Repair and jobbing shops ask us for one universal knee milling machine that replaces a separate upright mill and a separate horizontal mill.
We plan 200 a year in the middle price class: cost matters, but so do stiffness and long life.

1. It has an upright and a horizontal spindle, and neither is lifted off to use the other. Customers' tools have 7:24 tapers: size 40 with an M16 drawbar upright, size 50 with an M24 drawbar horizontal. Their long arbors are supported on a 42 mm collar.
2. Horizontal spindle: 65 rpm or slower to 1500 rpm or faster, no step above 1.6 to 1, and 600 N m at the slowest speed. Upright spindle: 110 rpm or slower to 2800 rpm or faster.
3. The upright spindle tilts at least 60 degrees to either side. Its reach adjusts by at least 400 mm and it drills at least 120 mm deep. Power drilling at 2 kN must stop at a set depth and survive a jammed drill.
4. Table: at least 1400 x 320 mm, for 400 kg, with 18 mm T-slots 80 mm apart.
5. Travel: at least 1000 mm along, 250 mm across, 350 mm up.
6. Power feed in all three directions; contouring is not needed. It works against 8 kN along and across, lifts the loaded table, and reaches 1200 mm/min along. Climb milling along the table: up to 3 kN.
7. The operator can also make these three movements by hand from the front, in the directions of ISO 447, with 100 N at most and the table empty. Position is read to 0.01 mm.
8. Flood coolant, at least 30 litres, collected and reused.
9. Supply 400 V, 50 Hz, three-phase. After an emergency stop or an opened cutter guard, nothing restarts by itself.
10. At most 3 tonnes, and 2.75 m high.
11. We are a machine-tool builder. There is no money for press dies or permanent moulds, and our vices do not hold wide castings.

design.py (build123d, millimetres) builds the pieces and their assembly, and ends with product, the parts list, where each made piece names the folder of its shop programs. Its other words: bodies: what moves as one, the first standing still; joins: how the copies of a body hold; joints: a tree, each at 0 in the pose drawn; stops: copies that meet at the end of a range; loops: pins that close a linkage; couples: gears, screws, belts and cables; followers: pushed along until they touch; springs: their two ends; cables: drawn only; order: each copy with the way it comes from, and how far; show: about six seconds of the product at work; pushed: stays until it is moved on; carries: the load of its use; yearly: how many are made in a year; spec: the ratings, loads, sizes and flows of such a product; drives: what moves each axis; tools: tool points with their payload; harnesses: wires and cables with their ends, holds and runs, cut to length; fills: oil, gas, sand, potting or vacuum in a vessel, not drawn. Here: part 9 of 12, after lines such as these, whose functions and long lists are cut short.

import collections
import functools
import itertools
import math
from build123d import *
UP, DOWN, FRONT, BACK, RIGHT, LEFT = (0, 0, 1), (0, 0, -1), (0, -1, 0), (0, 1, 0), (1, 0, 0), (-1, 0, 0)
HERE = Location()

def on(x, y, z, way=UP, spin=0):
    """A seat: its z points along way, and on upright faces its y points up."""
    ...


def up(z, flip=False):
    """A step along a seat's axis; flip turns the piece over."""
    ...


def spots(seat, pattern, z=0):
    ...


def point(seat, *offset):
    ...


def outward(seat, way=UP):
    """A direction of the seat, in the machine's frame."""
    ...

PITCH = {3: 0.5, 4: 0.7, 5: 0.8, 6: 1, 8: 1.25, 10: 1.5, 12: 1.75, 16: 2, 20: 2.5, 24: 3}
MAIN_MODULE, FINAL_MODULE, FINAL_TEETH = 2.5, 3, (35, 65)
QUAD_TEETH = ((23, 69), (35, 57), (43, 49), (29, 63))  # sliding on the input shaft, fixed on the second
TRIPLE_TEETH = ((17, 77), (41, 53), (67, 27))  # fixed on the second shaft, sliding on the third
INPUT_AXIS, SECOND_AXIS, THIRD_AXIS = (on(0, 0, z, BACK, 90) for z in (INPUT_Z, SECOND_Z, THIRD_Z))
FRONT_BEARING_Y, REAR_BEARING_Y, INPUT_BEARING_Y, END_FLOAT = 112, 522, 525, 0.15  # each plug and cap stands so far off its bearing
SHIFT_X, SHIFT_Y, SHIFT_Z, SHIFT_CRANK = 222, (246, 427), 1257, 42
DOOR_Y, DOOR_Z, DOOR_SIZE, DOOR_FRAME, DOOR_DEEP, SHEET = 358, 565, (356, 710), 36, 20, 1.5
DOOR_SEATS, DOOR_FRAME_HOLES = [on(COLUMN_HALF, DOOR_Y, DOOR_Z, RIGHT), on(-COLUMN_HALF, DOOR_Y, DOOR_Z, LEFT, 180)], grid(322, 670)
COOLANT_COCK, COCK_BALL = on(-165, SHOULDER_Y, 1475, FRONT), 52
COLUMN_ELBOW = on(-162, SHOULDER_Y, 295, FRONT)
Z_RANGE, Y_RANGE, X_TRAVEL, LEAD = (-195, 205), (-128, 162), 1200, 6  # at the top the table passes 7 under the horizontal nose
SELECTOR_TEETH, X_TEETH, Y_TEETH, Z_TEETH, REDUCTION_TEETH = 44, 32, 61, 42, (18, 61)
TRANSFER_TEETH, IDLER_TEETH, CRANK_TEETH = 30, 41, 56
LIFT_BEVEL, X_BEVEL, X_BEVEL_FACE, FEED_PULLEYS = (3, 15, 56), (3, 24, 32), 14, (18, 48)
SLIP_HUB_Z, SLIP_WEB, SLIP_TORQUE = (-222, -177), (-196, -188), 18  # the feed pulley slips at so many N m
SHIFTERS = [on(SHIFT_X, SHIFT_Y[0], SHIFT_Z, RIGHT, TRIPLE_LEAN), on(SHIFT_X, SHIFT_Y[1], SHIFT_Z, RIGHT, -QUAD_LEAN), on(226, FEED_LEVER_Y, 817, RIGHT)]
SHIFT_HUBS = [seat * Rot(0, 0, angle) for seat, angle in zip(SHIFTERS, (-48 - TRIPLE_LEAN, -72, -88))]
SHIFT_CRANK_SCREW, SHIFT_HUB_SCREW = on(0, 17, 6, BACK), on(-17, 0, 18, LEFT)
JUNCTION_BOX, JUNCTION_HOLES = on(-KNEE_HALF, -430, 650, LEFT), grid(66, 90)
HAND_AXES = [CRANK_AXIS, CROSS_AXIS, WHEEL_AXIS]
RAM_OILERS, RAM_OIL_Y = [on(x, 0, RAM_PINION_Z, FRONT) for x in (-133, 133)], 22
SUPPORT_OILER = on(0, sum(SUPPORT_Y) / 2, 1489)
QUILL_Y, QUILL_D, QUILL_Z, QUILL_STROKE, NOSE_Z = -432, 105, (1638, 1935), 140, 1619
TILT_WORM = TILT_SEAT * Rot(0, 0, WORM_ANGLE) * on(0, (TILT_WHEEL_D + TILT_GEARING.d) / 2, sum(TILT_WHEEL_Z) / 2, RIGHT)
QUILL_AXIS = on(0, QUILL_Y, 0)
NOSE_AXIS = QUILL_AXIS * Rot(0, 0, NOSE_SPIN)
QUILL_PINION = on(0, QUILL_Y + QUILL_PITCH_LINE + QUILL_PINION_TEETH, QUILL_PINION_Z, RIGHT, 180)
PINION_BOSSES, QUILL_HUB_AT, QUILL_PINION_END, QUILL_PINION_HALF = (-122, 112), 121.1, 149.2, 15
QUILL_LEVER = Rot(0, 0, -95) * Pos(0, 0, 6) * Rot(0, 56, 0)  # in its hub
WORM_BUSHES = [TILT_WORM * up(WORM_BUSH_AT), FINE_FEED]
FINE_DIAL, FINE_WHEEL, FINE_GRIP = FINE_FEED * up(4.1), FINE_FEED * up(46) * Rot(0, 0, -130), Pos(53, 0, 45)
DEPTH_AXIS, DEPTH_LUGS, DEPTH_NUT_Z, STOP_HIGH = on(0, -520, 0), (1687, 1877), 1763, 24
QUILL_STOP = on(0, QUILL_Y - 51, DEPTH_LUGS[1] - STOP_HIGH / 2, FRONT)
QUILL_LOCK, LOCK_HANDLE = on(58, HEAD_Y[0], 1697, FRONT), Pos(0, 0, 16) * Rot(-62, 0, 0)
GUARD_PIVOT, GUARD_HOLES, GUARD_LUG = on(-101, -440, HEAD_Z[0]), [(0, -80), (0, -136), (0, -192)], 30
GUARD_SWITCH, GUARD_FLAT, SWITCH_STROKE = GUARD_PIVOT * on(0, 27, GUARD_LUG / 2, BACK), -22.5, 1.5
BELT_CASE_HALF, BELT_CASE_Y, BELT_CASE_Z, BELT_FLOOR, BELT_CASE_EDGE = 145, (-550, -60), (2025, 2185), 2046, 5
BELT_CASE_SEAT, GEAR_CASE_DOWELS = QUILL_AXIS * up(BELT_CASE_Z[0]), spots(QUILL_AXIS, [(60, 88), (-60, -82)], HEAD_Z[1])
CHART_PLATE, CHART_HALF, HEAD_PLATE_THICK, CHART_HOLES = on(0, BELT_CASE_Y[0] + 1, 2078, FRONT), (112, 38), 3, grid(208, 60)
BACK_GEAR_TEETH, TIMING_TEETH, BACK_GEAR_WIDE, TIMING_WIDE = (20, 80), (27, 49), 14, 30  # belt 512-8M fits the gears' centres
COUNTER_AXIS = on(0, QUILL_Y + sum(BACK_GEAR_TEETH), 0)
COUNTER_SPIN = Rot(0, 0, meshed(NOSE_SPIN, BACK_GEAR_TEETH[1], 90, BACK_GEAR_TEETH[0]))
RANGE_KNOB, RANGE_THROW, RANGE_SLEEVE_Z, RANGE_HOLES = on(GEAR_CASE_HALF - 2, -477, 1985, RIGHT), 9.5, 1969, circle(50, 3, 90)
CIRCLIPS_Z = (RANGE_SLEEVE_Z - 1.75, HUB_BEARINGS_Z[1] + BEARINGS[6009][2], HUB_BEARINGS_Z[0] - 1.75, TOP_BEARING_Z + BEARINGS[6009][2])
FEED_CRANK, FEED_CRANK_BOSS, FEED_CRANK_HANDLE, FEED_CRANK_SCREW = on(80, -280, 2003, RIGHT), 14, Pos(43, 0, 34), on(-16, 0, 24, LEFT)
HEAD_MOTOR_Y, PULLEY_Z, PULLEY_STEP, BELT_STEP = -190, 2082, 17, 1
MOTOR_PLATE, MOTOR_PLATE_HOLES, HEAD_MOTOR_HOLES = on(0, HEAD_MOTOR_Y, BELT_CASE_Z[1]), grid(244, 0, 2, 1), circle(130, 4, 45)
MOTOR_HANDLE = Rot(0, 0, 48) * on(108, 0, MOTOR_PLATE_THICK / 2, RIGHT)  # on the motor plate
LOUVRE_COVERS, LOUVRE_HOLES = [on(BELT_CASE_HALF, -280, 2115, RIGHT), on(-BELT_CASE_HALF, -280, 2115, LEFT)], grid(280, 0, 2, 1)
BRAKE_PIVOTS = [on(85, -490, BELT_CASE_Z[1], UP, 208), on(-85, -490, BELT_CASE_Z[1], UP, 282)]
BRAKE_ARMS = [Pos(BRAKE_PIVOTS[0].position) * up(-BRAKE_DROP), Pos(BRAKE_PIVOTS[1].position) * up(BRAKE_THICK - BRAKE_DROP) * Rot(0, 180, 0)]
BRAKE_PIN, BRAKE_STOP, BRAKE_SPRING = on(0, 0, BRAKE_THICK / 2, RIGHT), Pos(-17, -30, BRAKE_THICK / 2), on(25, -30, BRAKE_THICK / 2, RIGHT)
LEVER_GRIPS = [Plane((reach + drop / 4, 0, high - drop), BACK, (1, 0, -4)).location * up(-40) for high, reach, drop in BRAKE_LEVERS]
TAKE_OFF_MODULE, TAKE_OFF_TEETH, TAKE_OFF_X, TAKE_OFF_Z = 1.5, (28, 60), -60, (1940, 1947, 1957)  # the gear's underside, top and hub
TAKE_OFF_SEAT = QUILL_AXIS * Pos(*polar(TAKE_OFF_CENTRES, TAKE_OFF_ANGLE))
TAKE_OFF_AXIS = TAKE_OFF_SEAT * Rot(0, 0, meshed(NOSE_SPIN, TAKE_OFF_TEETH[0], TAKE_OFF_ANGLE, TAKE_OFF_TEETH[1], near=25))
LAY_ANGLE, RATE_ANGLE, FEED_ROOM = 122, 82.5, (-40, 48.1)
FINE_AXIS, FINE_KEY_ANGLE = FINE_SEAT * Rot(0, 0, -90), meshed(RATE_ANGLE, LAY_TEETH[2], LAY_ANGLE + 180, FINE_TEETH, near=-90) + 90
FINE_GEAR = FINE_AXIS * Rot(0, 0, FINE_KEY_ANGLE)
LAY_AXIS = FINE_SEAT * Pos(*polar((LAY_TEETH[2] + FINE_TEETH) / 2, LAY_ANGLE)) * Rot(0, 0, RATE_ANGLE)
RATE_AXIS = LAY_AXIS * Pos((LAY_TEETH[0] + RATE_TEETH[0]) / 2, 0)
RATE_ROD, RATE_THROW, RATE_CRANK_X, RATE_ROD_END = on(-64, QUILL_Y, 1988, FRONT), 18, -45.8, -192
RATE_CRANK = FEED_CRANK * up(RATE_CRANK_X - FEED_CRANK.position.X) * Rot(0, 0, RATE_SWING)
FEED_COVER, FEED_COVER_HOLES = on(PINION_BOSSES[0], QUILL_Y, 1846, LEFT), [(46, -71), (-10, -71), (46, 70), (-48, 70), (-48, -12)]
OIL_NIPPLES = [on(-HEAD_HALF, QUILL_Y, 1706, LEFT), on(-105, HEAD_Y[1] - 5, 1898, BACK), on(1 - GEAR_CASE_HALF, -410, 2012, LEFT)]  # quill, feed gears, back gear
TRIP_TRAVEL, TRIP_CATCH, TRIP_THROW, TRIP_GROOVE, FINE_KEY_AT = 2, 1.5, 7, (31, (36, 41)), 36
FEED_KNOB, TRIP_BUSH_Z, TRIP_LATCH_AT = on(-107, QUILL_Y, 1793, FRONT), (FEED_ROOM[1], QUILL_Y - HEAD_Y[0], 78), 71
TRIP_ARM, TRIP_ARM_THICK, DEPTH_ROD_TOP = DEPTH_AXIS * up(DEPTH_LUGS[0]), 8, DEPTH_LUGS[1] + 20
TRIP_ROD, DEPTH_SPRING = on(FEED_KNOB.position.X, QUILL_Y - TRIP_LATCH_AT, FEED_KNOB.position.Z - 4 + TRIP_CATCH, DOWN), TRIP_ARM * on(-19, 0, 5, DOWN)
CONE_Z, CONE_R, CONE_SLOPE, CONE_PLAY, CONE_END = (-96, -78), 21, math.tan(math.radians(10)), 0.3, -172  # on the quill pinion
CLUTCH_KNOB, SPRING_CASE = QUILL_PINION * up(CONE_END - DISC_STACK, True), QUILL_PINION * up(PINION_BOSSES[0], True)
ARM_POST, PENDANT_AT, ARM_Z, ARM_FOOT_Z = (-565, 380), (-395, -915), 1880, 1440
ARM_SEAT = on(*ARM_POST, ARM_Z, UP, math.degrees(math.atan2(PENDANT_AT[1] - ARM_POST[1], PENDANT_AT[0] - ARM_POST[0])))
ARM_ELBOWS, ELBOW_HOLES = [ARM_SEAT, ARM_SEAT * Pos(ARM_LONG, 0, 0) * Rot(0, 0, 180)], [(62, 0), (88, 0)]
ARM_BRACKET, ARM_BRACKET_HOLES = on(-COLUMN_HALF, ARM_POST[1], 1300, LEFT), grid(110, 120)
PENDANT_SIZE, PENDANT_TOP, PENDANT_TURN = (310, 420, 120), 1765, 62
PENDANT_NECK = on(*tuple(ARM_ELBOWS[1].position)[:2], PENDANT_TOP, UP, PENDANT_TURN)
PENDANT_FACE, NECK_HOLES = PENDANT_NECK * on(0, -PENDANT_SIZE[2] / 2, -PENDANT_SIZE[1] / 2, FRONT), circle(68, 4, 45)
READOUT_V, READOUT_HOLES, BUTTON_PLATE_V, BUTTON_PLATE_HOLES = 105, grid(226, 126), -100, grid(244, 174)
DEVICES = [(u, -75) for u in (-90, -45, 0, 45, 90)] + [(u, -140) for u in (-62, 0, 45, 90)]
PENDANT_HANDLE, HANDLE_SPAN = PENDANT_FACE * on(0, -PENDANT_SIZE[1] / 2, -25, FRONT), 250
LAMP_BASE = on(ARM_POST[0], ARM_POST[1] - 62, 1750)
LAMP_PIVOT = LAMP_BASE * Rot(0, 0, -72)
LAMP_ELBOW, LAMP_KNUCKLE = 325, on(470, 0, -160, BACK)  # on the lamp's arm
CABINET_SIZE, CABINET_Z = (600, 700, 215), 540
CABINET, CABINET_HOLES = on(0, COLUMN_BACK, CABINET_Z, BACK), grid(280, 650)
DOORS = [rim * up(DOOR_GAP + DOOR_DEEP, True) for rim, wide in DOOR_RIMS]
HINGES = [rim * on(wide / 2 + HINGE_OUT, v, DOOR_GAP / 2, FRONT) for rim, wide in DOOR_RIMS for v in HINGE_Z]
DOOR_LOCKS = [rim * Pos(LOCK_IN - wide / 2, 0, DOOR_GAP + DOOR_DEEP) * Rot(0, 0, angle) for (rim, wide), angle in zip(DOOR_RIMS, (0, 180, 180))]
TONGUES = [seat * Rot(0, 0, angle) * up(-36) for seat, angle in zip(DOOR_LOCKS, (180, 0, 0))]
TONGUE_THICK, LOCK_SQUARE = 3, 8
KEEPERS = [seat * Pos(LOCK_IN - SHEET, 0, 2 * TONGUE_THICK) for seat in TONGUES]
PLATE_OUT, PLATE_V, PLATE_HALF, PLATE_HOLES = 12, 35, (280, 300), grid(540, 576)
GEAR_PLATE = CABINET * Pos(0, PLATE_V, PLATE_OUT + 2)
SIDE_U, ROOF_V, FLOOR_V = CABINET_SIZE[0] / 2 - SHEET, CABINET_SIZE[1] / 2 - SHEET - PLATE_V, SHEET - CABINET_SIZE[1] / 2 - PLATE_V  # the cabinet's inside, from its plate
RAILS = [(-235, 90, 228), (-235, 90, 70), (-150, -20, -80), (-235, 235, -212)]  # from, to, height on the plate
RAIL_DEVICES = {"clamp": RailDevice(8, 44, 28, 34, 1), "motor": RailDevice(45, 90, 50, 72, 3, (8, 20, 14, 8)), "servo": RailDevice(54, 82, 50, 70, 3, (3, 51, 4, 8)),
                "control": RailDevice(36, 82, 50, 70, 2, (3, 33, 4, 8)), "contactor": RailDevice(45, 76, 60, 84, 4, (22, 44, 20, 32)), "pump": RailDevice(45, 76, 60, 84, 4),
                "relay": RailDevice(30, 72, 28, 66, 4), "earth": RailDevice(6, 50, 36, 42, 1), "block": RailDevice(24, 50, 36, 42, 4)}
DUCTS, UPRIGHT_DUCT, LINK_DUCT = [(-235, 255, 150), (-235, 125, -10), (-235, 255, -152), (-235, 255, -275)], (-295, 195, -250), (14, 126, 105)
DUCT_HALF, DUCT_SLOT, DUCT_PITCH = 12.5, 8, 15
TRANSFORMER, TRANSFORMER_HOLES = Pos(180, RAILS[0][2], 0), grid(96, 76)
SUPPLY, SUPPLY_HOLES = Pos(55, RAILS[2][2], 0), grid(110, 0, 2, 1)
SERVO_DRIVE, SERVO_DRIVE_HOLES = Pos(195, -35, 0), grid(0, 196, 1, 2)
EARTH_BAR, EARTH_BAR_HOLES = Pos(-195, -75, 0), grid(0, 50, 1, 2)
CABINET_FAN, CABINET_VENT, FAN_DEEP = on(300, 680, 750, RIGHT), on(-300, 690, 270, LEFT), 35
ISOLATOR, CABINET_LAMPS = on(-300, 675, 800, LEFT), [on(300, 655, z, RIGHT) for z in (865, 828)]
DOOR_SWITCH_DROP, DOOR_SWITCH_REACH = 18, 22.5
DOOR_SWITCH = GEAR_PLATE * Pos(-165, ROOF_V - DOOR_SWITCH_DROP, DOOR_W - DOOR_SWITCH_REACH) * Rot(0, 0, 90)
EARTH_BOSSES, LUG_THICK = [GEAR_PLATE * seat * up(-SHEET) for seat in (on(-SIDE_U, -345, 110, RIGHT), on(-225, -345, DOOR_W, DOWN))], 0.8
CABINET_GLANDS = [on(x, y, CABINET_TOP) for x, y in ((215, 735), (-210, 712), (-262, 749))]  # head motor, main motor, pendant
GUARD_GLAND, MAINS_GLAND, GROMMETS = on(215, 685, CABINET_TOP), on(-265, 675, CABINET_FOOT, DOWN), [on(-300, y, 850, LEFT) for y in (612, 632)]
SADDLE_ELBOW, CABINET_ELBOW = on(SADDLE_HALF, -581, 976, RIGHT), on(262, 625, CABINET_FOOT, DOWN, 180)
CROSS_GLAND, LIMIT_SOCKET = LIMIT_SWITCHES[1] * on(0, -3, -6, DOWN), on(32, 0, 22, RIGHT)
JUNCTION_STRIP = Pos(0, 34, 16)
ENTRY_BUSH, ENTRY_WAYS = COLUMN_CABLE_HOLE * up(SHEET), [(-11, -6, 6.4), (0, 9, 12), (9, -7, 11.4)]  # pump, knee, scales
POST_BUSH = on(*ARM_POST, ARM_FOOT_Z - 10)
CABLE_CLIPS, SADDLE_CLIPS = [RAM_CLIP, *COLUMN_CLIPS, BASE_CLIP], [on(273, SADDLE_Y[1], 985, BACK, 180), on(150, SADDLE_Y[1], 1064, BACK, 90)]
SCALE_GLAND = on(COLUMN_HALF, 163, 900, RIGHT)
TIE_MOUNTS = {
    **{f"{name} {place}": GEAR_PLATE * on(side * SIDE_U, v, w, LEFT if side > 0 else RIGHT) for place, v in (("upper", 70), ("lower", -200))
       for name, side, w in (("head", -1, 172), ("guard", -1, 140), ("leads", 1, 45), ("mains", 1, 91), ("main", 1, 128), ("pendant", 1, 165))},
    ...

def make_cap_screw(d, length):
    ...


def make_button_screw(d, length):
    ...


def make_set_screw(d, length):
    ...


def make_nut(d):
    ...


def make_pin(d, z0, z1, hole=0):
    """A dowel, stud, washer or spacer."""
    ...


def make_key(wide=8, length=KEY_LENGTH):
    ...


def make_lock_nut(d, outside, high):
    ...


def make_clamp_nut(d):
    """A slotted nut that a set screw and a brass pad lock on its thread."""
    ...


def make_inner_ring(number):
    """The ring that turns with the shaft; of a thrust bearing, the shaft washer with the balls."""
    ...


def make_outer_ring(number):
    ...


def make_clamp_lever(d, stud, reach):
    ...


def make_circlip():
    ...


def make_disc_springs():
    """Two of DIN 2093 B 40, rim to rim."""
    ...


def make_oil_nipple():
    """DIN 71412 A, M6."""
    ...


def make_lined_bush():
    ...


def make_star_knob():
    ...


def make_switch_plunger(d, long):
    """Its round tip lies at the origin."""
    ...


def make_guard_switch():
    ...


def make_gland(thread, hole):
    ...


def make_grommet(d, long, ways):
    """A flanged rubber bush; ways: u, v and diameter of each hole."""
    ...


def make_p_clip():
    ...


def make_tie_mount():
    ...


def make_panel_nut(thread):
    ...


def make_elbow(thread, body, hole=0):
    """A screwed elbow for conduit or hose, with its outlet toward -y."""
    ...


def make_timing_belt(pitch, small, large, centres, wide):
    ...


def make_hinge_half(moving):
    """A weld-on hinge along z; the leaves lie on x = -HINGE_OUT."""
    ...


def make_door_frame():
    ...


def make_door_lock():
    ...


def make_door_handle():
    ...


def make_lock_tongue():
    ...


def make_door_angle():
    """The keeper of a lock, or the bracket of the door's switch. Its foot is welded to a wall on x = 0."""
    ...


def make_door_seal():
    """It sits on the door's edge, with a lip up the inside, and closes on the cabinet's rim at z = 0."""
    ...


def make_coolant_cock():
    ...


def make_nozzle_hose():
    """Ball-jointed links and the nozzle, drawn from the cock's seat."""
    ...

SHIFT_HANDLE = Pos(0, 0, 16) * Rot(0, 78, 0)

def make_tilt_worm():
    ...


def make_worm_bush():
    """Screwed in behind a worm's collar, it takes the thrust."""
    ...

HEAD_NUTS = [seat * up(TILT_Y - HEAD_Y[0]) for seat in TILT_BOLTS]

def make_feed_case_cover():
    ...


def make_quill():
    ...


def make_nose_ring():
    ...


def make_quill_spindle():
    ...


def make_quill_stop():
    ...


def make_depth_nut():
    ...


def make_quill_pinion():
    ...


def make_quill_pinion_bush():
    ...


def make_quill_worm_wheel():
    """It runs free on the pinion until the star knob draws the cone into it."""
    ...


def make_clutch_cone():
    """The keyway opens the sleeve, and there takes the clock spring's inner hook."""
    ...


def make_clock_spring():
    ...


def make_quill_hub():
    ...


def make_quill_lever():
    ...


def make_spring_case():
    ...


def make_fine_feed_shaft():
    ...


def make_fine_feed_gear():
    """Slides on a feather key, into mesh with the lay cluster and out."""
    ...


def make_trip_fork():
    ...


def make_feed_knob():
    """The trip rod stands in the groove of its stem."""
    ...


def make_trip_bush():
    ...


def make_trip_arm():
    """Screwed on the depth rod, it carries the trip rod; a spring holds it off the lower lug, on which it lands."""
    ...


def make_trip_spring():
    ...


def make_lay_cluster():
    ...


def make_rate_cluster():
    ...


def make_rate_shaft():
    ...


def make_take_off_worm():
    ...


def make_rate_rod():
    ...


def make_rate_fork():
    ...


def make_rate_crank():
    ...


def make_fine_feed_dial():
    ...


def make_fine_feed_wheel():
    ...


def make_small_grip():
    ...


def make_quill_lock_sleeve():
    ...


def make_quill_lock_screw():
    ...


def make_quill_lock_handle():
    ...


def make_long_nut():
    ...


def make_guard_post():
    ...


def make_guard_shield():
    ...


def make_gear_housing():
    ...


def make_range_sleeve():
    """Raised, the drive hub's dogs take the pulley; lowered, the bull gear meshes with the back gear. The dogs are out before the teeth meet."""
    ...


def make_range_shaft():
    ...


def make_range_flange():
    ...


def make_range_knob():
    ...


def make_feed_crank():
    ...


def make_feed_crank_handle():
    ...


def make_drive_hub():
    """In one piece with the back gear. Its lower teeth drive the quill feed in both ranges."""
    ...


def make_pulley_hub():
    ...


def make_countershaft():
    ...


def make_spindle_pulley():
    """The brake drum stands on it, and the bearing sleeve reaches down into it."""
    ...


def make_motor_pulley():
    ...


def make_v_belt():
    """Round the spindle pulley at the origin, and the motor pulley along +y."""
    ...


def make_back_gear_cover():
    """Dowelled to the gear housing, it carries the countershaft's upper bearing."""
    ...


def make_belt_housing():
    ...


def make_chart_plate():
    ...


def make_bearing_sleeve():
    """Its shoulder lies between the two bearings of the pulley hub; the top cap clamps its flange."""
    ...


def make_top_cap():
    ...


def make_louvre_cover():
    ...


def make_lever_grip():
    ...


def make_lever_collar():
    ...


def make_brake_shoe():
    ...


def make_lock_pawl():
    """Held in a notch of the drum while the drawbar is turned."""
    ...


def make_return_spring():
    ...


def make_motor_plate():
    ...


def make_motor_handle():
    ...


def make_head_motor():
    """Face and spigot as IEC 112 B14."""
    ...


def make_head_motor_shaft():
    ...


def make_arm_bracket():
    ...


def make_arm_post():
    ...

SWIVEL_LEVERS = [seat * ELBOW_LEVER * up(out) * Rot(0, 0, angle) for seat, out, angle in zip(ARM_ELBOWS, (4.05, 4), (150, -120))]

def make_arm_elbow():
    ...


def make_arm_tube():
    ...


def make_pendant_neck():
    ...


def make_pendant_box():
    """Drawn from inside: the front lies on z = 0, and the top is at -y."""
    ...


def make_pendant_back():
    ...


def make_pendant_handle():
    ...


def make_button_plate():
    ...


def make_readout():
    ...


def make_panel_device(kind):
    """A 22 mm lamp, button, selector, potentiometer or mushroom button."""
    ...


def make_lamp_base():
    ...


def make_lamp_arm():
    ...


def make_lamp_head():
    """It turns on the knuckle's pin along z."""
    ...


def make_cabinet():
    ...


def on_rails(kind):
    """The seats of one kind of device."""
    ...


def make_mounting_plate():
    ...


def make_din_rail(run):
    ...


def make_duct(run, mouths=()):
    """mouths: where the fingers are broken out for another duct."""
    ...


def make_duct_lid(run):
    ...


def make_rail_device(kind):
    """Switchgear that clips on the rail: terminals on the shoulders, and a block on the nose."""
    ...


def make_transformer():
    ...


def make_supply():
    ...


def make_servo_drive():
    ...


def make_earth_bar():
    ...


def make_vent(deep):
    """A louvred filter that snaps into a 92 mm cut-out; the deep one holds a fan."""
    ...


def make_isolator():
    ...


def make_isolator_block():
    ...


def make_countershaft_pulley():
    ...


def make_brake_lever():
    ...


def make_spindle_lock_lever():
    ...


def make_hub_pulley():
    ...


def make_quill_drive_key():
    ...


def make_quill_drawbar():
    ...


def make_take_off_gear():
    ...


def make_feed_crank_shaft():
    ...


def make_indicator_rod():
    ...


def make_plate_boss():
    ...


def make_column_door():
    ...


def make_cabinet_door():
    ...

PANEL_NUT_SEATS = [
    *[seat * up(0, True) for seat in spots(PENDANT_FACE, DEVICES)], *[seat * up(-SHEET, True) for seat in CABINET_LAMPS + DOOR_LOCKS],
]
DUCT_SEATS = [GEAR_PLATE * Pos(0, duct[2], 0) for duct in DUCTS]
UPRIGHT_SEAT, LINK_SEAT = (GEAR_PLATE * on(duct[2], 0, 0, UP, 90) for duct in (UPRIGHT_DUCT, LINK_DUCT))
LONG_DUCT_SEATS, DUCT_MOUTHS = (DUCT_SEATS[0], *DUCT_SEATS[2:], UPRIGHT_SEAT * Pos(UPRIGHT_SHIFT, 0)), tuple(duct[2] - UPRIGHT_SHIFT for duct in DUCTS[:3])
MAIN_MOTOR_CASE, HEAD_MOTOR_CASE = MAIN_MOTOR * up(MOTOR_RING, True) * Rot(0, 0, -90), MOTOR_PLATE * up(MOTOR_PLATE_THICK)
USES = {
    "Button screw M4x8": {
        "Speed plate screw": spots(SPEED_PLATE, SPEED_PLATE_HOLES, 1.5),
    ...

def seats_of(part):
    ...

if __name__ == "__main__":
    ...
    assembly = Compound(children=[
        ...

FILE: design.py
        RATE_AXIS * make_rate_cluster(),  # Rate cluster-1
        RATE_AXIS * make_rate_shaft(),  # Rate shaft-1
        LAY_AXIS * make_lay_cluster(),  # Lay cluster-1
        LAY_AXIS * up(-62) * make_pin(12, 0, 120),  # Lay pin-1
        FINE_GEAR * make_fine_feed_gear(),  # Fine feed gear-1
        *[TAKE_OFF_SEAT * at * make_lined_bush() for at in (up(TAKE_OFF_Z[0] - 1), up(TAKE_OFF_Z[2] + 1, True))],  # Take off bush
        TAKE_OFF_AXIS * make_take_off_worm(),  # Take off worm-1
        TAKE_OFF_AXIS * up(TAKE_OFF_Z[0] + 0.05) * make_take_off_gear(),  # Take off gear-1
        FEED_COVER * make_feed_case_cover(),  # Feed case cover-1
        HERE * make_gear_housing(),  # Gear housing-1
        COUNTER_AXIS * COUNTER_SPIN * make_countershaft(),  # Countershaft-1
        QUILL_AXIS * up(RANGE_SLEEVE_Z) * make_range_sleeve(),  # Range sleeve-1
        NOSE_AXIS * make_drive_hub(),  # Drive hub-1
        *[at * make_circlip() for at in (*(NOSE_AXIS * up(z) for z in CIRCLIPS_Z), INPUT_AXIS * up(INPUT_BEARING_Y, True))],  # Circlip
        RANGE_KNOB * make_range_shaft(),  # Range shaft-1
        RANGE_KNOB * make_range_flange(),  # Range flange-1
        RANGE_KNOB * up(8.1) * make_range_knob(),  # Range knob-1
        FEED_CRANK * make_feed_crank(),  # Feed crank-1
        FEED_CRANK * FEED_CRANK_HANDLE * make_feed_crank_handle(),  # Feed crank handle-1
        FEED_CRANK * make_feed_crank_shaft(),  # Feed crank shaft-1
        RATE_CRANK * make_rate_crank(),  # Rate crank-1
        RATE_ROD * make_rate_rod(),  # Rate rod-1
        RATE_ROD * make_rate_fork(),  # Rate fork-1
        HERE * make_belt_housing(),  # Belt housing-1
        BELT_CASE_SEAT * make_back_gear_cover(),  # Back gear cover-1
        COUNTER_AXIS * COUNTER_SPIN * up(PULLEY_Z - 1, True) * make_countershaft_pulley(),  # Countershaft pulley-1
        BRAKE_ARMS[0] * make_brake_shoe(),  # Brake shoe-1
        BRAKE_ARMS[1] * make_lock_pawl(),  # Lock pawl-1
        *[at * make_return_spring() for at in (*(seat * BRAKE_SPRING for seat in BRAKE_ARMS), DEPTH_SPRING)],  # Return spring
        *[at * make_lever_collar() for at in BRAKE_PIVOTS],  # Lever collar
        *[pivot * at * make_lever_grip() for pivot, at in zip(BRAKE_PIVOTS, LEVER_GRIPS)],  # Lever grip
        BRAKE_PIVOTS[0] * make_brake_lever(),  # Brake lever-1
        BRAKE_PIVOTS[1] * make_spindle_lock_lever(),  # Spindle lock lever-1
        NOSE_AXIS * up(PULLEY_Z, True) * make_hub_pulley(),  # Hub pulley-1
        QUILL_AXIS * Rot(0, 0, 90) * up(BELT_FLOOR + 4.7) * make_timing_belt(8, *TIMING_TEETH, sum(BACK_GEAR_TEETH), TIMING_WIDE),  # Back gear belt-1
        NOSE_AXIS * up(PULLEY_Z) * make_spindle_pulley(),  # Spindle pulley-1
        QUILL_AXIS * make_bearing_sleeve(),  # Bearing sleeve-1
        QUILL_AXIS * up(BELT_CASE_Z[1]) * make_top_cap(),  # Top cap-1
        NOSE_AXIS * make_pulley_hub(),  # Pulley hub-1
        MOTOR_PLATE * make_motor_plate(),  # Motor plate-1
        HEAD_MOTOR_CASE * make_head_motor(),  # Head motor-1
        HEAD_MOTOR_CASE * make_head_motor_shaft(),  # Head motor shaft-1
        on(0, HEAD_MOTOR_Y, PULLEY_Z) * make_motor_pulley(),  # Motor pulley-1
        MOTOR_PLATE * MOTOR_HANDLE * make_motor_handle(),  # Motor handle-1
        QUILL_AXIS * up(PULLEY_Z + (BELT_STEP + 0.5) * PULLEY_STEP) * make_v_belt(),  # V-belt-1
        *[at * make_louvre_cover() for at in LOUVRE_COVERS],  # Louvre cover
        CHART_PLATE * make_chart_plate(),  # Chart plate-1
        NOSE_AXIS * make_quill_spindle(),  # Quill spindle-1

        *[NOSE_AXIS * up(NOSE_Z, True) * Rot(0, 0, a) * Pos(31, 0, -8) * make_quill_drive_key() for a in (0, 180)],  # Quill drive key
        QUILL_AXIS * make_nose_ring(),  # Nose ring-1
        QUILL_AXIS * make_quill(),  # Quill-1
        NOSE_AXIS * up(BELT_CASE_Z[1]) * make_quill_drawbar(),  # Quill drawbar-1
        QUILL_STOP * make_quill_stop(),  # Quill stop-1
        DEPTH_AXIS * up(DEPTH_NUT_Z) * make_depth_nut(),  # Depth nut-1
        DEPTH_AXIS * up(DEPTH_ROD_TOP) * make_pin(12, -235, 0),  # Depth rod-1
        TRIP_ARM * make_trip_arm(),  # Trip arm-1
        FEED_KNOB * make_trip_bush(),  # Trip bush-1
        FEED_KNOB * make_feed_knob(),  # Feed knob-1
        FEED_KNOB * make_trip_fork(),  # Trip fork-1
        FEED_KNOB * up(FEED_ROOM[1], True) * make_trip_spring(),  # Trip spring-1
        QUILL_PINION * make_quill_pinion(),  # Quill pinion-1
        QUILL_PINION * up(PINION_BOSSES[1]) * make_quill_pinion_bush(),  # Quill pinion bush-1
        QUILL_PINION * up(QUILL_HUB_AT) * make_quill_hub(),  # Quill hub-1
        QUILL_PINION * up(QUILL_HUB_AT) * QUILL_LEVER * make_quill_lever(),  # Quill lever-1
        QUILL_PINION * Rot(0, 0, -90) * make_quill_worm_wheel(),  # Quill worm wheel-1
        QUILL_PINION * make_clutch_cone(),  # Clutch cone-1
        SPRING_CASE * make_clock_spring(),  # Clock spring-1
        SPRING_CASE * make_spring_case(),  # Spring case-1
        QUILL_PINION * up(CONE_END, True) * make_disc_springs(),  # Clutch discs-1
        CLUTCH_KNOB * make_star_knob(),  # Star knob-1
        *[at * make_oil_nipple() for at in [*OIL_NIPPLES, SUPPORT_OILER, *(seat * up(-1) for seat in RAM_OILERS)]],  # Oil nipple
        *[at * make_long_nut() for at in HEAD_NUTS],  # Head nut
        TILT_WORM * make_tilt_worm(),  # Tilt worm-1
        *[at * make_worm_bush() for at in WORM_BUSHES],  # Worm bush
        FINE_AXIS * make_fine_feed_shaft(),  # Fine feed shaft-1
        FINE_DIAL * make_fine_feed_dial(),  # Fine feed dial-1
        FINE_WHEEL * make_fine_feed_wheel(),  # Fine feed wheel-1
        FINE_WHEEL * FINE_GRIP * make_small_grip(),  # Small grip-1
        QUILL_LOCK * make_quill_lock_sleeve(),  # Quill lock sleeve-1
        QUILL_LOCK * up(10) * make_quill_lock_screw(),  # Quill lock screw-1
        QUILL_LOCK * up(10) * LOCK_HANDLE * make_quill_lock_handle(),  # Quill lock handle-1
        *[at * make_indicator_rod() for at in seats_of("Indicator rod")],  # Indicator rod
        GUARD_PIVOT * make_guard_post(),  # Guard post-1
        GUARD_PIVOT * make_guard_shield(),  # Guard shield-1
        *[at * make_guard_switch() for at in (GUARD_SWITCH, DOOR_SWITCH * up(0, True))],  # Guard switch
        *[at * make_switch_plunger(6, 19) for at in (GUARD_SWITCH * up(GUARD_FLAT, True), DOOR_SWITCH * up(DOOR_SWITCH_REACH))],  # Guard switch plunger

        ARM_BRACKET * make_arm_bracket(),  # Arm bracket-1
        on(*ARM_POST, ARM_FOOT_Z) * make_arm_post(),  # Arm post-1
        LAMP_BASE * make_lamp_base(),  # Lamp base-1
        LAMP_PIVOT * make_lamp_arm(),  # Lamp arm-1
        LAMP_PIVOT * LAMP_KNUCKLE * make_lamp_head(),  # Lamp head-1
        ARM_SEAT * make_arm_tube(),  # Arm tube-1
        *[at * make_arm_elbow() for at in ARM_ELBOWS],  # Arm elbow
        *[at * make_clamp_lever(6, 10, 45) for at in SWIVEL_LEVERS],  # Swivel lever
        PENDANT_FACE * up(0, True) * make_pendant_box(),  # Pendant box-1
        PENDANT_NECK * make_pendant_neck(),  # Pendant neck-1
        PENDANT_HANDLE * make_pendant_handle(),  # Pendant handle-1
        PENDANT_FACE * Pos(0, READOUT_V, 0) * make_readout(),  # Readout-1
        PENDANT_FACE * Pos(0, BUTTON_PLATE_V, 0) * make_button_plate(),  # Button plate-1
        *[at * make_panel_device("lamp") for at in (PENDANT_FACE * Pos(*DEVICES[0], 2), CABINET_LAMPS[0])],  # Power lamp
        *[at * make_panel_device("button") for at in (PENDANT_FACE * Pos(*DEVICES[1], 2), CABINET_LAMPS[1])],  # Start button
        *[at * make_panel_device("selector") for at in spots(PENDANT_FACE, DEVICES[2:5] + DEVICES[6:8], 2)],  # Selector switch
        PENDANT_FACE * Pos(*DEVICES[5], 2) * make_panel_device("knob"),  # Feed potentiometer-1
        PENDANT_FACE * Pos(*DEVICES[8], 2) * make_panel_device("mushroom"),  # Emergency stop-1
        *[at * make_panel_nut(22) for at in PANEL_NUT_SEATS],  # Panel nut
        PENDANT_FACE * up(-PENDANT_SIZE[2]) * make_pendant_back(),  # Pendant back-1

        COOLANT_COCK * make_coolant_cock(),  # Coolant cock-1
        COOLANT_COCK * make_nozzle_hose(),  # Nozzle hose-1
        COLUMN_ELBOW * Rot(0, 0, -90) * make_elbow(32, 36, 27),  # Conduit elbow-1
        *[at * make_door_frame() for at in DOOR_SEATS],  # Door frame
        CABINET * make_cabinet(),  # Cabinet-1
        *[at * make_plate_boss() for at in spots(CABINET * Pos(0, PLATE_V, 0), PLATE_HOLES) + EARTH_BOSSES],  # Plate boss
        GEAR_PLATE * make_mounting_plate(),  # Mounting plate-1
        *[GEAR_PLATE * Pos(0, rail[2], 0) * make_din_rail(RAILS[0]) for rail in RAILS[:2]],  # Switchgear rail
        GEAR_PLATE * Pos(0, RAILS[2][2], 0) * make_din_rail(RAILS[2]),  # Relay rail-1
        GEAR_PLATE * Pos(0, RAILS[3][2], 0) * make_din_rail(RAILS[3]),  # Terminal rail-1
        *[at * make_rail_device("clamp") for at in on_rails("clamp")],  # Rail end clamp
        *[at * make_rail_device("motor") for at in on_rails("motor")],  # Motor breaker
        on_rails("servo")[0] * make_rail_device("servo"),  # Servo breaker-1
        on_rails("control")[0] * make_rail_device("control"),  # Control breaker-1
        *[at * make_rail_device("contactor") for at in on_rails("contactor")],  # Contactor
        on_rails("pump")[0] * make_rail_device("pump"),  # Pump contactor-1
        *[at * make_rail_device("relay") for at in on_rails("relay")],  # Relay
        *[at * make_rail_device("earth") for at in on_rails("earth")],  # Earth terminal
        *[at * make_rail_device("block") for at in on_rails("block")],  # Terminal block
        *[at * make_duct(DUCTS[0], DUCT_MOUTHS) for at in LONG_DUCT_SEATS],  # Long duct
        DUCT_SEATS[1] * make_duct(DUCTS[1]),  # Short duct-1
        LINK_SEAT * make_duct(LINK_DUCT),  # Link duct-1
        GEAR_PLATE * TRANSFORMER * make_transformer(),  # Transformer-1
        GEAR_PLATE * SUPPLY * make_supply(),  # Power supply-1
        GEAR_PLATE * SERVO_DRIVE * make_servo_drive(),  # Servo drive-1
        GEAR_PLATE * EARTH_BAR * make_earth_bar(),  # Earth bar-1
        *[at * make_duct_lid(DUCTS[0]) for at in LONG_DUCT_SEATS],  # Long duct lid
        DUCT_SEATS[1] * make_duct_lid(DUCTS[1]),  # Short duct lid-1
        LINK_SEAT * make_duct_lid(LINK_DUCT),  # Link duct lid-1
        CABINET_FAN * make_vent(FAN_DEEP),  # Cabinet fan-1
        CABINET_VENT * make_vent(12),  # Cabinet vent-1
        ISOLATOR * make_isolator(),  # Isolator-1
        ISOLATOR * up(-SHEET, True) * make_isolator_block(),  # Isolator block-1
        *[at * make_gland(32, 25) for at in CABINET_GLANDS],  # Conduit gland
        *[seat * up(-SHEET, True) * make_panel_nut(32) for seat in CABINET_GLANDS],  # Gland nut
        *[at * make_gland(20, 11.4) for at in (MAINS_GLAND, SCALE_GLAND, GUARD_GLAND, CROSS_GLAND)],  # Cable gland
        *[at * make_elbow(20, 22, 13) for at in (CABINET_ELBOW, SADDLE_ELBOW)],  # Small conduit elbow
        *[seat * up(-SHEET, True) * make_panel_nut(20) for seat in (GUARD_GLAND, MAINS_GLAND, CABINET_ELBOW)],  # Gland nut M20
        ENTRY_BUSH * make_grommet(40, 14, ENTRY_WAYS),  # Entry bush-1
        POST_BUSH * make_grommet(36, 30, [(0, 0, 30)]),  # Post bush-1
        *[at * make_grommet(10, 9, [(0, 0, 5.4)]) for at in GROMMETS],  # Grommet
        *[at * make_p_clip() for at in CABLE_CLIPS],  # Cable clip
        *[at * make_tie_mount() for at in TIE_MOUNTS.values()],  # Tie mount
        CABINET * up(CABINET_SIZE[2]) * make_door_seal(),  # Door seal-1
        *[at * make_column_door() for at in DOORS[:2]],  # Column door
        *[at * make_door_lock() for at in DOOR_LOCKS],  # Door lock
        *[at * make_door_handle() for at in DOOR_LOCKS],  # Door handle
        *[at * make_lock_tongue() for at in TONGUES],  # Lock tongue
        *[at * make_door_angle() for at in (*KEEPERS, DOOR_SWITCH * Pos(DOOR_SWITCH_DROP, 0, TONGUE_THICK))],  # Door angle
        *[at * make_hinge_half(False) for at in HINGES],  # Hinge frame half
        *[at * make_hinge_half(True) for at in HINGES],  # Hinge door half
        DOORS[2] * make_cabinet_door(),  # Cabinet door-1

        *[at * make_button_screw(4, 8) for at in seats_of("Button screw M4x8")],  # Button screw M4x8
        *[at * make_button_screw(6, 12) for at in seats_of("Button screw M6x12")],  # Button screw M6x12
        *[at * make_cap_screw(4, 30) for at in seats_of("Cap screw M4x30")],  # Cap screw M4x30
        *[at * make_cap_screw(5, 12) for at in seats_of("Cap screw M5x12")],  # Cap screw M5x12
        *[at * make_cap_screw(5, 45) for at in seats_of("Cap screw M5x45")],  # Cap screw M5x45
        *[at * make_cap_screw(6, 16) for at in seats_of("Cap screw M6x16")],  # Cap screw M6x16
        *[at * make_cap_screw(6, 25) for at in seats_of("Cap screw M6x25")],  # Cap screw M6x25
        *[at * make_cap_screw(8, 20) for at in seats_of("Cap screw M8x20")],  # Cap screw M8x20
        *[at * make_cap_screw(8, 25) for at in seats_of("Cap screw M8x25")],  # Cap screw M8x25
        *[at * make_cap_screw(10, 30) for at in seats_of("Cap screw M10x30")],  # Cap screw M10x30
        *[at * make_cap_screw(12, 35) for at in seats_of("Cap screw M12x35")],  # Cap screw M12x35
        *[at * make_cap_screw(16, 50) for at in seats_of("Cap screw M16x50")],  # Cap screw M16x50
        *[at * make_nut(12) for at in seats_of("Nut M12")],  # Nut M12
        *[at * make_nut(16) for at in seats_of("Nut M16")],  # Nut M16
        *[at * make_set_screw(6, 10) for at in seats_of("Set screw M6x10")],  # Set screw M6x10
        *[at * make_set_screw(8, 16) for at in seats_of("Set screw M8x16")],  # Set screw M8x16
        *[at * make_pin(4, 0, 24) for at in seats_of("Dowel 4x24")],  # Dowel 4x24
        *[at * make_pin(10, 0, 26) for at in seats_of("Dowel 10x26")],  # Dowel 10x26
        *[at * make_pin(20, 0, 50) for at in seats_of("Dowel 20x50")],  # Dowel 20x50
        *[at * make_key(6, 14) for at in seats_of("Key 6x14")],  # Key 6x14
        *[at * make_key(6) for at in seats_of("Key 6x20")],  # Key 6x20
        *[at * make_pin(12, 0, 1.6, 6.4) for at in seats_of("Washer M6")],  # Washer M6
        *[at * make_pin(30, 0, 3, 17) for at in seats_of("Washer M16")],  # Washer M16
        *[at * make_outer_ring(6204) for at in seats_of("Bearing 6204 outer")],  # Bearing 6204 outer
        *[at * make_inner_ring(6204) for at in seats_of("Bearing 6204 inner")],  # Bearing 6204 inner
        *[at * make_outer_ring(6009) for at in seats_of("Bearing 6009 outer")],  # Bearing 6009 outer
        *[at * make_inner_ring(6009) for at in seats_of("Bearing 6009 inner")],  # Bearing 6009 inner
        *[at * make_outer_ring(7010) for at in seats_of("Bearing 7010 outer")],  # Bearing 7010 outer
        *[at * make_inner_ring(7010) for at in seats_of("Bearing 7010 inner")],  # Bearing 7010 inner
        *[at * make_lock_nut(20, 32, 6) for at in seats_of("Lock nut M20")],  # Lock nut M20
        *[at * make_clamp_nut(50) for at in seats_of("Lock nut M50")],  # Lock nut M50
        *[at * make_clamp_lever(10, 30, 85) for at in seats_of("Clamping lever")],  # Clamping lever
    ])


# ======== The product
IRON, WAY_IRON, MILD, SHEET_STEEL, C45 = "cast iron", "cast iron GJL-300", "mild steel S235", "steel DC01", "steel C45"
GEAR_STEEL, SHAFT_STEEL, BEARING_STEEL = "case-hardening steel 16MnCr5", "alloy steel 42CrMo4", "bearing steel 100Cr6"
BRONZE, ALUMINIUM = "bronze CuSn12", "aluminium 6061-T6"
GREY, LIGHT, DARK = "#8d9193 paint", "#c4c6c4 paint", "#4a4d4f paint"
BRIGHT, BLACK, CHROME, ZINC = "bright steel", "blackened steel", "chrome", "zinc steel"
RUBBER, BLACK_PLASTIC, SWITCHGEAR = "black rubber", "black plastic", "#dedcd6 plastic"


COPY_FOR = {use: f"{part}-{n}" for part, uses in USES.items() for n, use in enumerate((f"{name}-{k + 1}" for name, seats in uses.items() for k in range(len(seats))), 1)}


def each(names):
    """The copies in "Post, Key-3, Screw-1..4"; a standard part goes by its use."""
    copies = []
    for name in names.split(", "):
        stem, _, numbers = name.rpartition("-")
        if stem and numbers[0].isdigit():
            copies += [f"{stem}-{k}" for k in range(int(numbers.split("..")[0]), int(numbers.split("..")[-1]) + 1)]
        else:
            copies.append(name if name[0] == "@" else name + "-1")
    return [COPY_FOR.get(copy, copy) for copy in copies]


def made(names, material, finish, **more):
    return {name: {"folder": name.lower().replace(" ", "_"), "material": material, "finish": finish, **more} for name in names.split(", ")}


def bought(names, what, material=None, finish=None, **more):
    return {name: {key: value for key, value in {"bought": what, "material": material, "finish": finish, **more}.items() if value} for name in names.split(", ")}


def standard(kind, norm, finish=None):
    return {name: bought(name, name.replace(kind, norm), finish=finish)[name] for name in USES if name.rpartition(" ")[0] == kind}


def male(d, pitch, z0, z1, seat=HERE):
    return {"male": True, "d": d, "pitch": pitch, "from": point(seat, 0, 0, z0), "to": point(seat, 0, 0, z1)}


def female(*thread):
    return {**male(*thread), "male": False}


def join(names, host, how):
    return [[copy, *each(host), how] for copy in each(names)]


def joint(kind, moves, carrier, seat, travel=None, **more):
    """Along or about the seat's axis; named after the body that it moves."""
    return {"name": moves, "type": kind, "on": carrier, "moves": moves, "at": point(seat), "axis": outward(seat), **({"range": list(travel)} if travel else {}), **more}


def stop(name, at, pair):
    return {"joint": name, "at": at, "between": each(pair)}


def loop(first, second, seat, slot=None):
    return {"between": [first, second], "at": point(seat), "axis": outward(seat), **({"type": "slot", "along": list(slot)} if slot else {})}


def couple(follows, drive, ratio, pair, **more):
    return {"follows": follows, "drive": drive, "ratio": ratio, "between": each(pair), **more}


def put(names, way=None, travel=None, **more):
    return {"put": each(names), **({"from": list(way), "travel": travel} if way else {}), **more}


def shift_lever(k):
    """The steps that build a shift lever into its cover."""
    seat, hub = SHIFTERS[k - 1], SHIFT_HUBS[k - 1]
    return [
        {"group": f"shift shaft {k}", "steps": [put(f"Shift shaft-{k}"), put(f"O-ring-{k}", RIGHT, 45)]},
        put(f"@shift shaft {k}", RIGHT, 95),
        put(f"Shift crank-{k}", LEFT, 40),
        put(f"Shift crank screw-{k}", outward(seat * SHIFT_CRANK_SCREW), 12),
        put(f"Shift pin-{k}", LEFT, 30),
        put(f"Shift hub-{k}", RIGHT, 40),
        put(f"Shift hub screw-{k}", outward(hub * SHIFT_HUB_SCREW), 20),
        put(f"Shift handle-{k}", outward(hub * SHIFT_HANDLE), 20),
    ]


def dial_end(k):
    """The steps that put the thrust bearings and the dial on a feed shaft."""
    return [
        put(f"Handwheel thrust bearing outer-{2 * k - 1}, Handwheel thrust bearing inner-{2 * k - 1}", FRONT, 150),
        put(f"Shaft flange-{k}", FRONT, 150),
        put(f"Shaft flange screw-{3 * k - 2}..{3 * k}", FRONT, 35),
        put(f"Handwheel thrust bearing outer-{2 * k}, Handwheel thrust bearing inner-{2 * k}", FRONT, 120),
        put(f"Thrust bearing nut-{k}", FRONT, 110),
        put(f"Dial key-{k}", outward(HAND_AXES[k - 1], RIGHT), 10),
        put(f"Dial hub-{k}", FRONT, 110),
        put(("Dial-1", "Dial-2", "Table dial")[k - 1], FRONT, 110),
        put(f"Dial nut-{k}", FRONT, 90),
    ]


def head_lever(k, name, arm):
    """The steps that bring a brake arm in past the drum, and pin it to its lever, which comes through the belt housing's roof."""
    side = 3 - 2 * k
    return [
        put(arm, path=[(14 * side, 0, 0), (0, 170, 0), (0, 0, -20), (80 * side, 0, 0)]),
        {"group": name.lower(), "steps": [put(name), put(f"Lever collar-{k}", DOWN, 60), put(f"Lever grip-{k}", outward(BRAKE_PIVOTS[k - 1] * LEVER_GRIPS[k - 1]), 25)]},
        put("@" + name.lower(), UP, 60),
        put(f"Brake pin-{k}", path=[(36 * side, 0, 0), (0, 170, 0), (60 * side, 0, 0)]),
        put(f"Return spring-{k}", path=[(0, 0, -20), (-8 * side, 0, 0), (0, 200, 0), (60 * side, 0, 0)]),
    ]


def drip_pipe(k, deep):
    """The steps that push a drip pipe with its meter unit into the saddle's rear wall."""
    return [{"group": f"drip pipe {k}", "steps": [put(f"Drip pipe-{k}"), put(f"Meter unit-{k}", FRONT, 10)]}, put(f"@drip pipe {k}", path=[(0, -deep, 0), (0, 0, 60)])]


def hung_door(k, door, hinge_way, *more):
    """The steps that give a door its lock, and hang it."""
    lock, group = DOOR_LOCKS[k - 1], f"{DOOR_NAMES[k - 1]} door"
    inside = [put(name, outward(lock, DOWN), 45) for name in (f"Panel nut-{11 + k}", f"Lock tongue-{k}", f"Tongue washer-{k}", f"Tongue screw-{k}")]
    return [
        {"group": group, "steps": [put(door), *more, put(f"Door lock-{k}, Door handle-{k}", outward(lock), 45), *inside]},
        put("@" + group, path=[outward(TONGUES[k - 1], (-21, 0, 0)), outward(lock, (0, 0, 50))]),
        put(f"Hinge frame half-{2 * k - 1}..{2 * k}, Hinge door half-{2 * k - 1}..{2 * k}", hinge_way, 20),
    ]


def cable(d, finish, start, leaves, way, end, enters):
    """start, end: (body, x, y, z). The points of the way hang on the nearer end's body."""
    points = [Vector(start[1:]), *map(Vector, way), Vector(end[1:])]
    between = [[(start if k < len(way) / 2 else end)[0], list(p), list((points[k + 2] - points[k]).normalized())] for k, p in enumerate(way)]
    return {"d": d, "finish": finish, "through": [[start[0], list(start[1:]), list(leaves)], *between, [end[0], list(end[1:]), list(enters)]]}


def slot_bolts(name, ring, angles, entry, path):
    """The steps that bring T-slot bolts in through the entry and round their slot, the farthest first."""
    turns = {k: (entry - angle + 180) % 360 - 180 for k, angle in enumerate(angles, 1)}
    return [put(f"{name}-{k}", path=path, turn={"at": point(ring), "axis": outward(ring), "angle": turns[k]}) for k in sorted(turns, key=lambda k: -abs(turns[k]))]


def crank_angle(stroke):
    return math.degrees(math.asin(stroke / SHIFT_CRANK))


def feed_drive(axis, gearing, efficiency, **more):
    """The servo gives 7.16 N m and 2000 rpm; the slip hub passes a little less, and no peak. gearing: turns of the selector shaft to one of the screw or nut."""
    turns = REDUCTION_TEETH[1] / REDUCTION_TEETH[0] * gearing
    newtons, rpm = round(2000 * math.pi * SLIP_TORQUE * turns * efficiency / LEAD, -2), 2000 * FEED_PULLEYS[0] / FEED_PULLEYS[1]
    return {"joint": axis, "by": each("Feed servo, Feed servo shaft"), "rated": newtons, "peak": newtons, "speed": round(rpm / 60 / turns * LEAD, 1), **more}


FEED_DRIVES = [
    feed_drive("x axis", X_TEETH / SELECTOR_TEETH * X_BEVEL[2] / X_BEVEL[1], 0.2),
    feed_drive("y axis", Y_TEETH / SELECTOR_TEETH, 0.25, **{"with": "x axis"}),
    feed_drive("z axis", Z_TEETH / SELECTOR_TEETH * TRANSFER_TEETH / CRANK_TEETH * LIFT_BEVEL[2] / LIFT_BEVEL[1], 0.2, **{"with": "x axis"}),
]
FEED_FORCE, DRILL_THRUST = 8000, 2000
SPINDLE_GEARING = QUAD_TEETH[1][1] / QUAD_TEETH[1][0] * TRIPLE_TEETH[1][1] / TRIPLE_TEETH[1][0] * FINAL_TEETH[1] / FINAL_TEETH[0]
DEPTH_TURNS = -360 * (QUILL_STROKE - TRIP_TRAVEL - (DEPTH_LUGS[1] - STOP_HIGH - DEPTH_NUT_Z - 20)) / PITCH[12]
UNLOCKED, RAISED, NOZZLE_UP = 45, 110, -22
DOOR_NAMES, DOOR_SWINGS = ("right", "left", "cabinet"), (-94, -94, -180)
LIMITS = [  # the end of travel, what carries its switch, the plunger and its dog
    ("right limit", "saddle", "Limit plunger-1", "Dog-1"), ("left limit", "saddle", "Limit plunger-2", "Dog-2"),
    ("rear limit", "saddle", "Limit plunger-3", "Dog-3"), ("front limit", "saddle", "Limit plunger-4", "Dog-4"),
    ("lower limit", "knee", "Limit plunger-5", "Dog-5"), ("upper limit", "knee", "Limit plunger-6", "Dog-6"),
]

# ======== Wiring. The circuit, and the ways inside the castings
Lane = collections.namedtuple("Lane", "seat start end duct", defaults=[None])  # a straight bundle along the seat's x
Terminal = collections.namedtuple("Terminal", "copy by seat twig")
LANE_W, MOUTH = 26, DUCT_HALF + 3
LANES = [Lane(seat * up(LANE_W), UPRIGHT_DUCT[2], duct[1], name) for seat, duct, name in zip(DUCT_SEATS, DUCTS, each("Long duct-1, Short duct, Long duct-2..3"))] + [
    Lane(UPRIGHT_SEAT * up(LANE_W), UPRIGHT_DUCT[0], DUCTS[0][2], "Long duct-4"), Lane(UPRIGHT_SEAT * up(LANE_W), DUCTS[0][2], PLATE_HALF[1]),
    Lane(GEAR_PLATE * Pos(0, PLATE_HALF[1], LANE_W), UPRIGHT_DUCT[2], SIDE_U), Lane(PENDANT_FACE * Pos(0, -108, -80), -130, 130), Lane(JUNCTION_BOX * JUNCTION_STRIP * Pos(0, -20, 26), 0, 0)]
UPRIGHT_LANE, SIDE_LANE, TOP_LANE, PENDANT_LANE, BOX_LANE = LANES[4:]
MAINS, MOTOR, SMALL_MOTOR, AC, DC, DC_LEAD = "4 mm2 black", "1.5 mm2 black", "0.75 mm2 black", "0.75 mm2 red", "0.5 mm2 blue", "0.75 mm2 blue flex"


def spot(seat, *offset):
    return tuple(round(size, 1) for size in point(seat, *offset))


def on_plate(*stations):
    """A way through the cabinet: points of the plate, and names of ends and holds."""
    return [p if isinstance(p, str) else spot(GEAR_PLATE, *p) for p in stations]


def into_duct(u, v):
    """Up through a slot or a mouth of the lowest duct."""
    return (u, v, LANE_W), (u, DUCTS[3][2], LANE_W)


def terminal_row(tag, copy, seat, pins, pitch, lane, *bends, by="ferrule"):
    """Terminals along the seat's x. Their wires leave along its z, and join the lane at the nearest slot; bends: beside and above the lane."""
    row, pins = {}, pins.split()
    for k, pin in enumerate(pins):
        at = seat * Pos((k - (len(pins) - 1) / 2) * pitch, 0)
        u = round((lane.seat.inverse() * (at if lane.duct else seat)).position.X, 1)
        if lane.duct:
            u = DUCT_PITCH * math.floor(min(u, lane.end) / DUCT_PITCH + 0.5)
        row[f"{tag}.{pin}"] = Terminal(copy, by, at, tuple(spot(lane.seat, u, *bend) for bend in (*bends, (0, 0))))
    return row

def rail_terminals(kind, rail, tags, copies, top, bottom):
    """Devices with one tag share out its pins."""
    wide, high, shoulder, deep, poles, front = RAIL_DEVICES[kind]
    rows, w = {}, max(LANE_W, 0.6 * shoulder)
    for k, (tag, copy, seat) in enumerate(zip(tags.split(), each(copies), on_rails(kind))):
        first = poles * tags.split()[:k].count(tag)
        for side, way, lane, pins, coil, contact in ((1, BACK, [TOP_LANE, *LANES][rail], top, "A1", "21"), (-1, FRONT, LANES[rail], bottom, "A2", "22")):
            face, bends = seat * on(wide / 2, side * high / 2, 0, way), [(-side * MOUTH, (w - LANE_W) / 2 + (2 if poles == 1 else -(k % 2)))] * bool(lane.duct)
            rows |= terminal_row(tag, copy, face * Pos(0, w if lane.duct else LANE_W), " ".join(pins.split()[first:first + poles]), -side * wide / poles, lane, *bends)
            if kind in ("contactor", "pump"):
                rows |= terminal_row(tag, copy, face * Pos(-side * 17, LANE_W), coil, 0, lane, *bends)
            if kind == "motor":
                rows |= terminal_row(tag, copy, face * Pos(-side * 7.5, LANE_W), "13" if side > 0 else "14", 0, lane, *bends)
            if kind == "contactor":
                rows |= terminal_row(tag, copy, seat * on(38, side * front[2], deep + 16, way), contact, 0, lane, (-side * 32, deep + 16 - LANE_W), (-side * 32, 12), (-side * MOUTH, 12))
    return rows
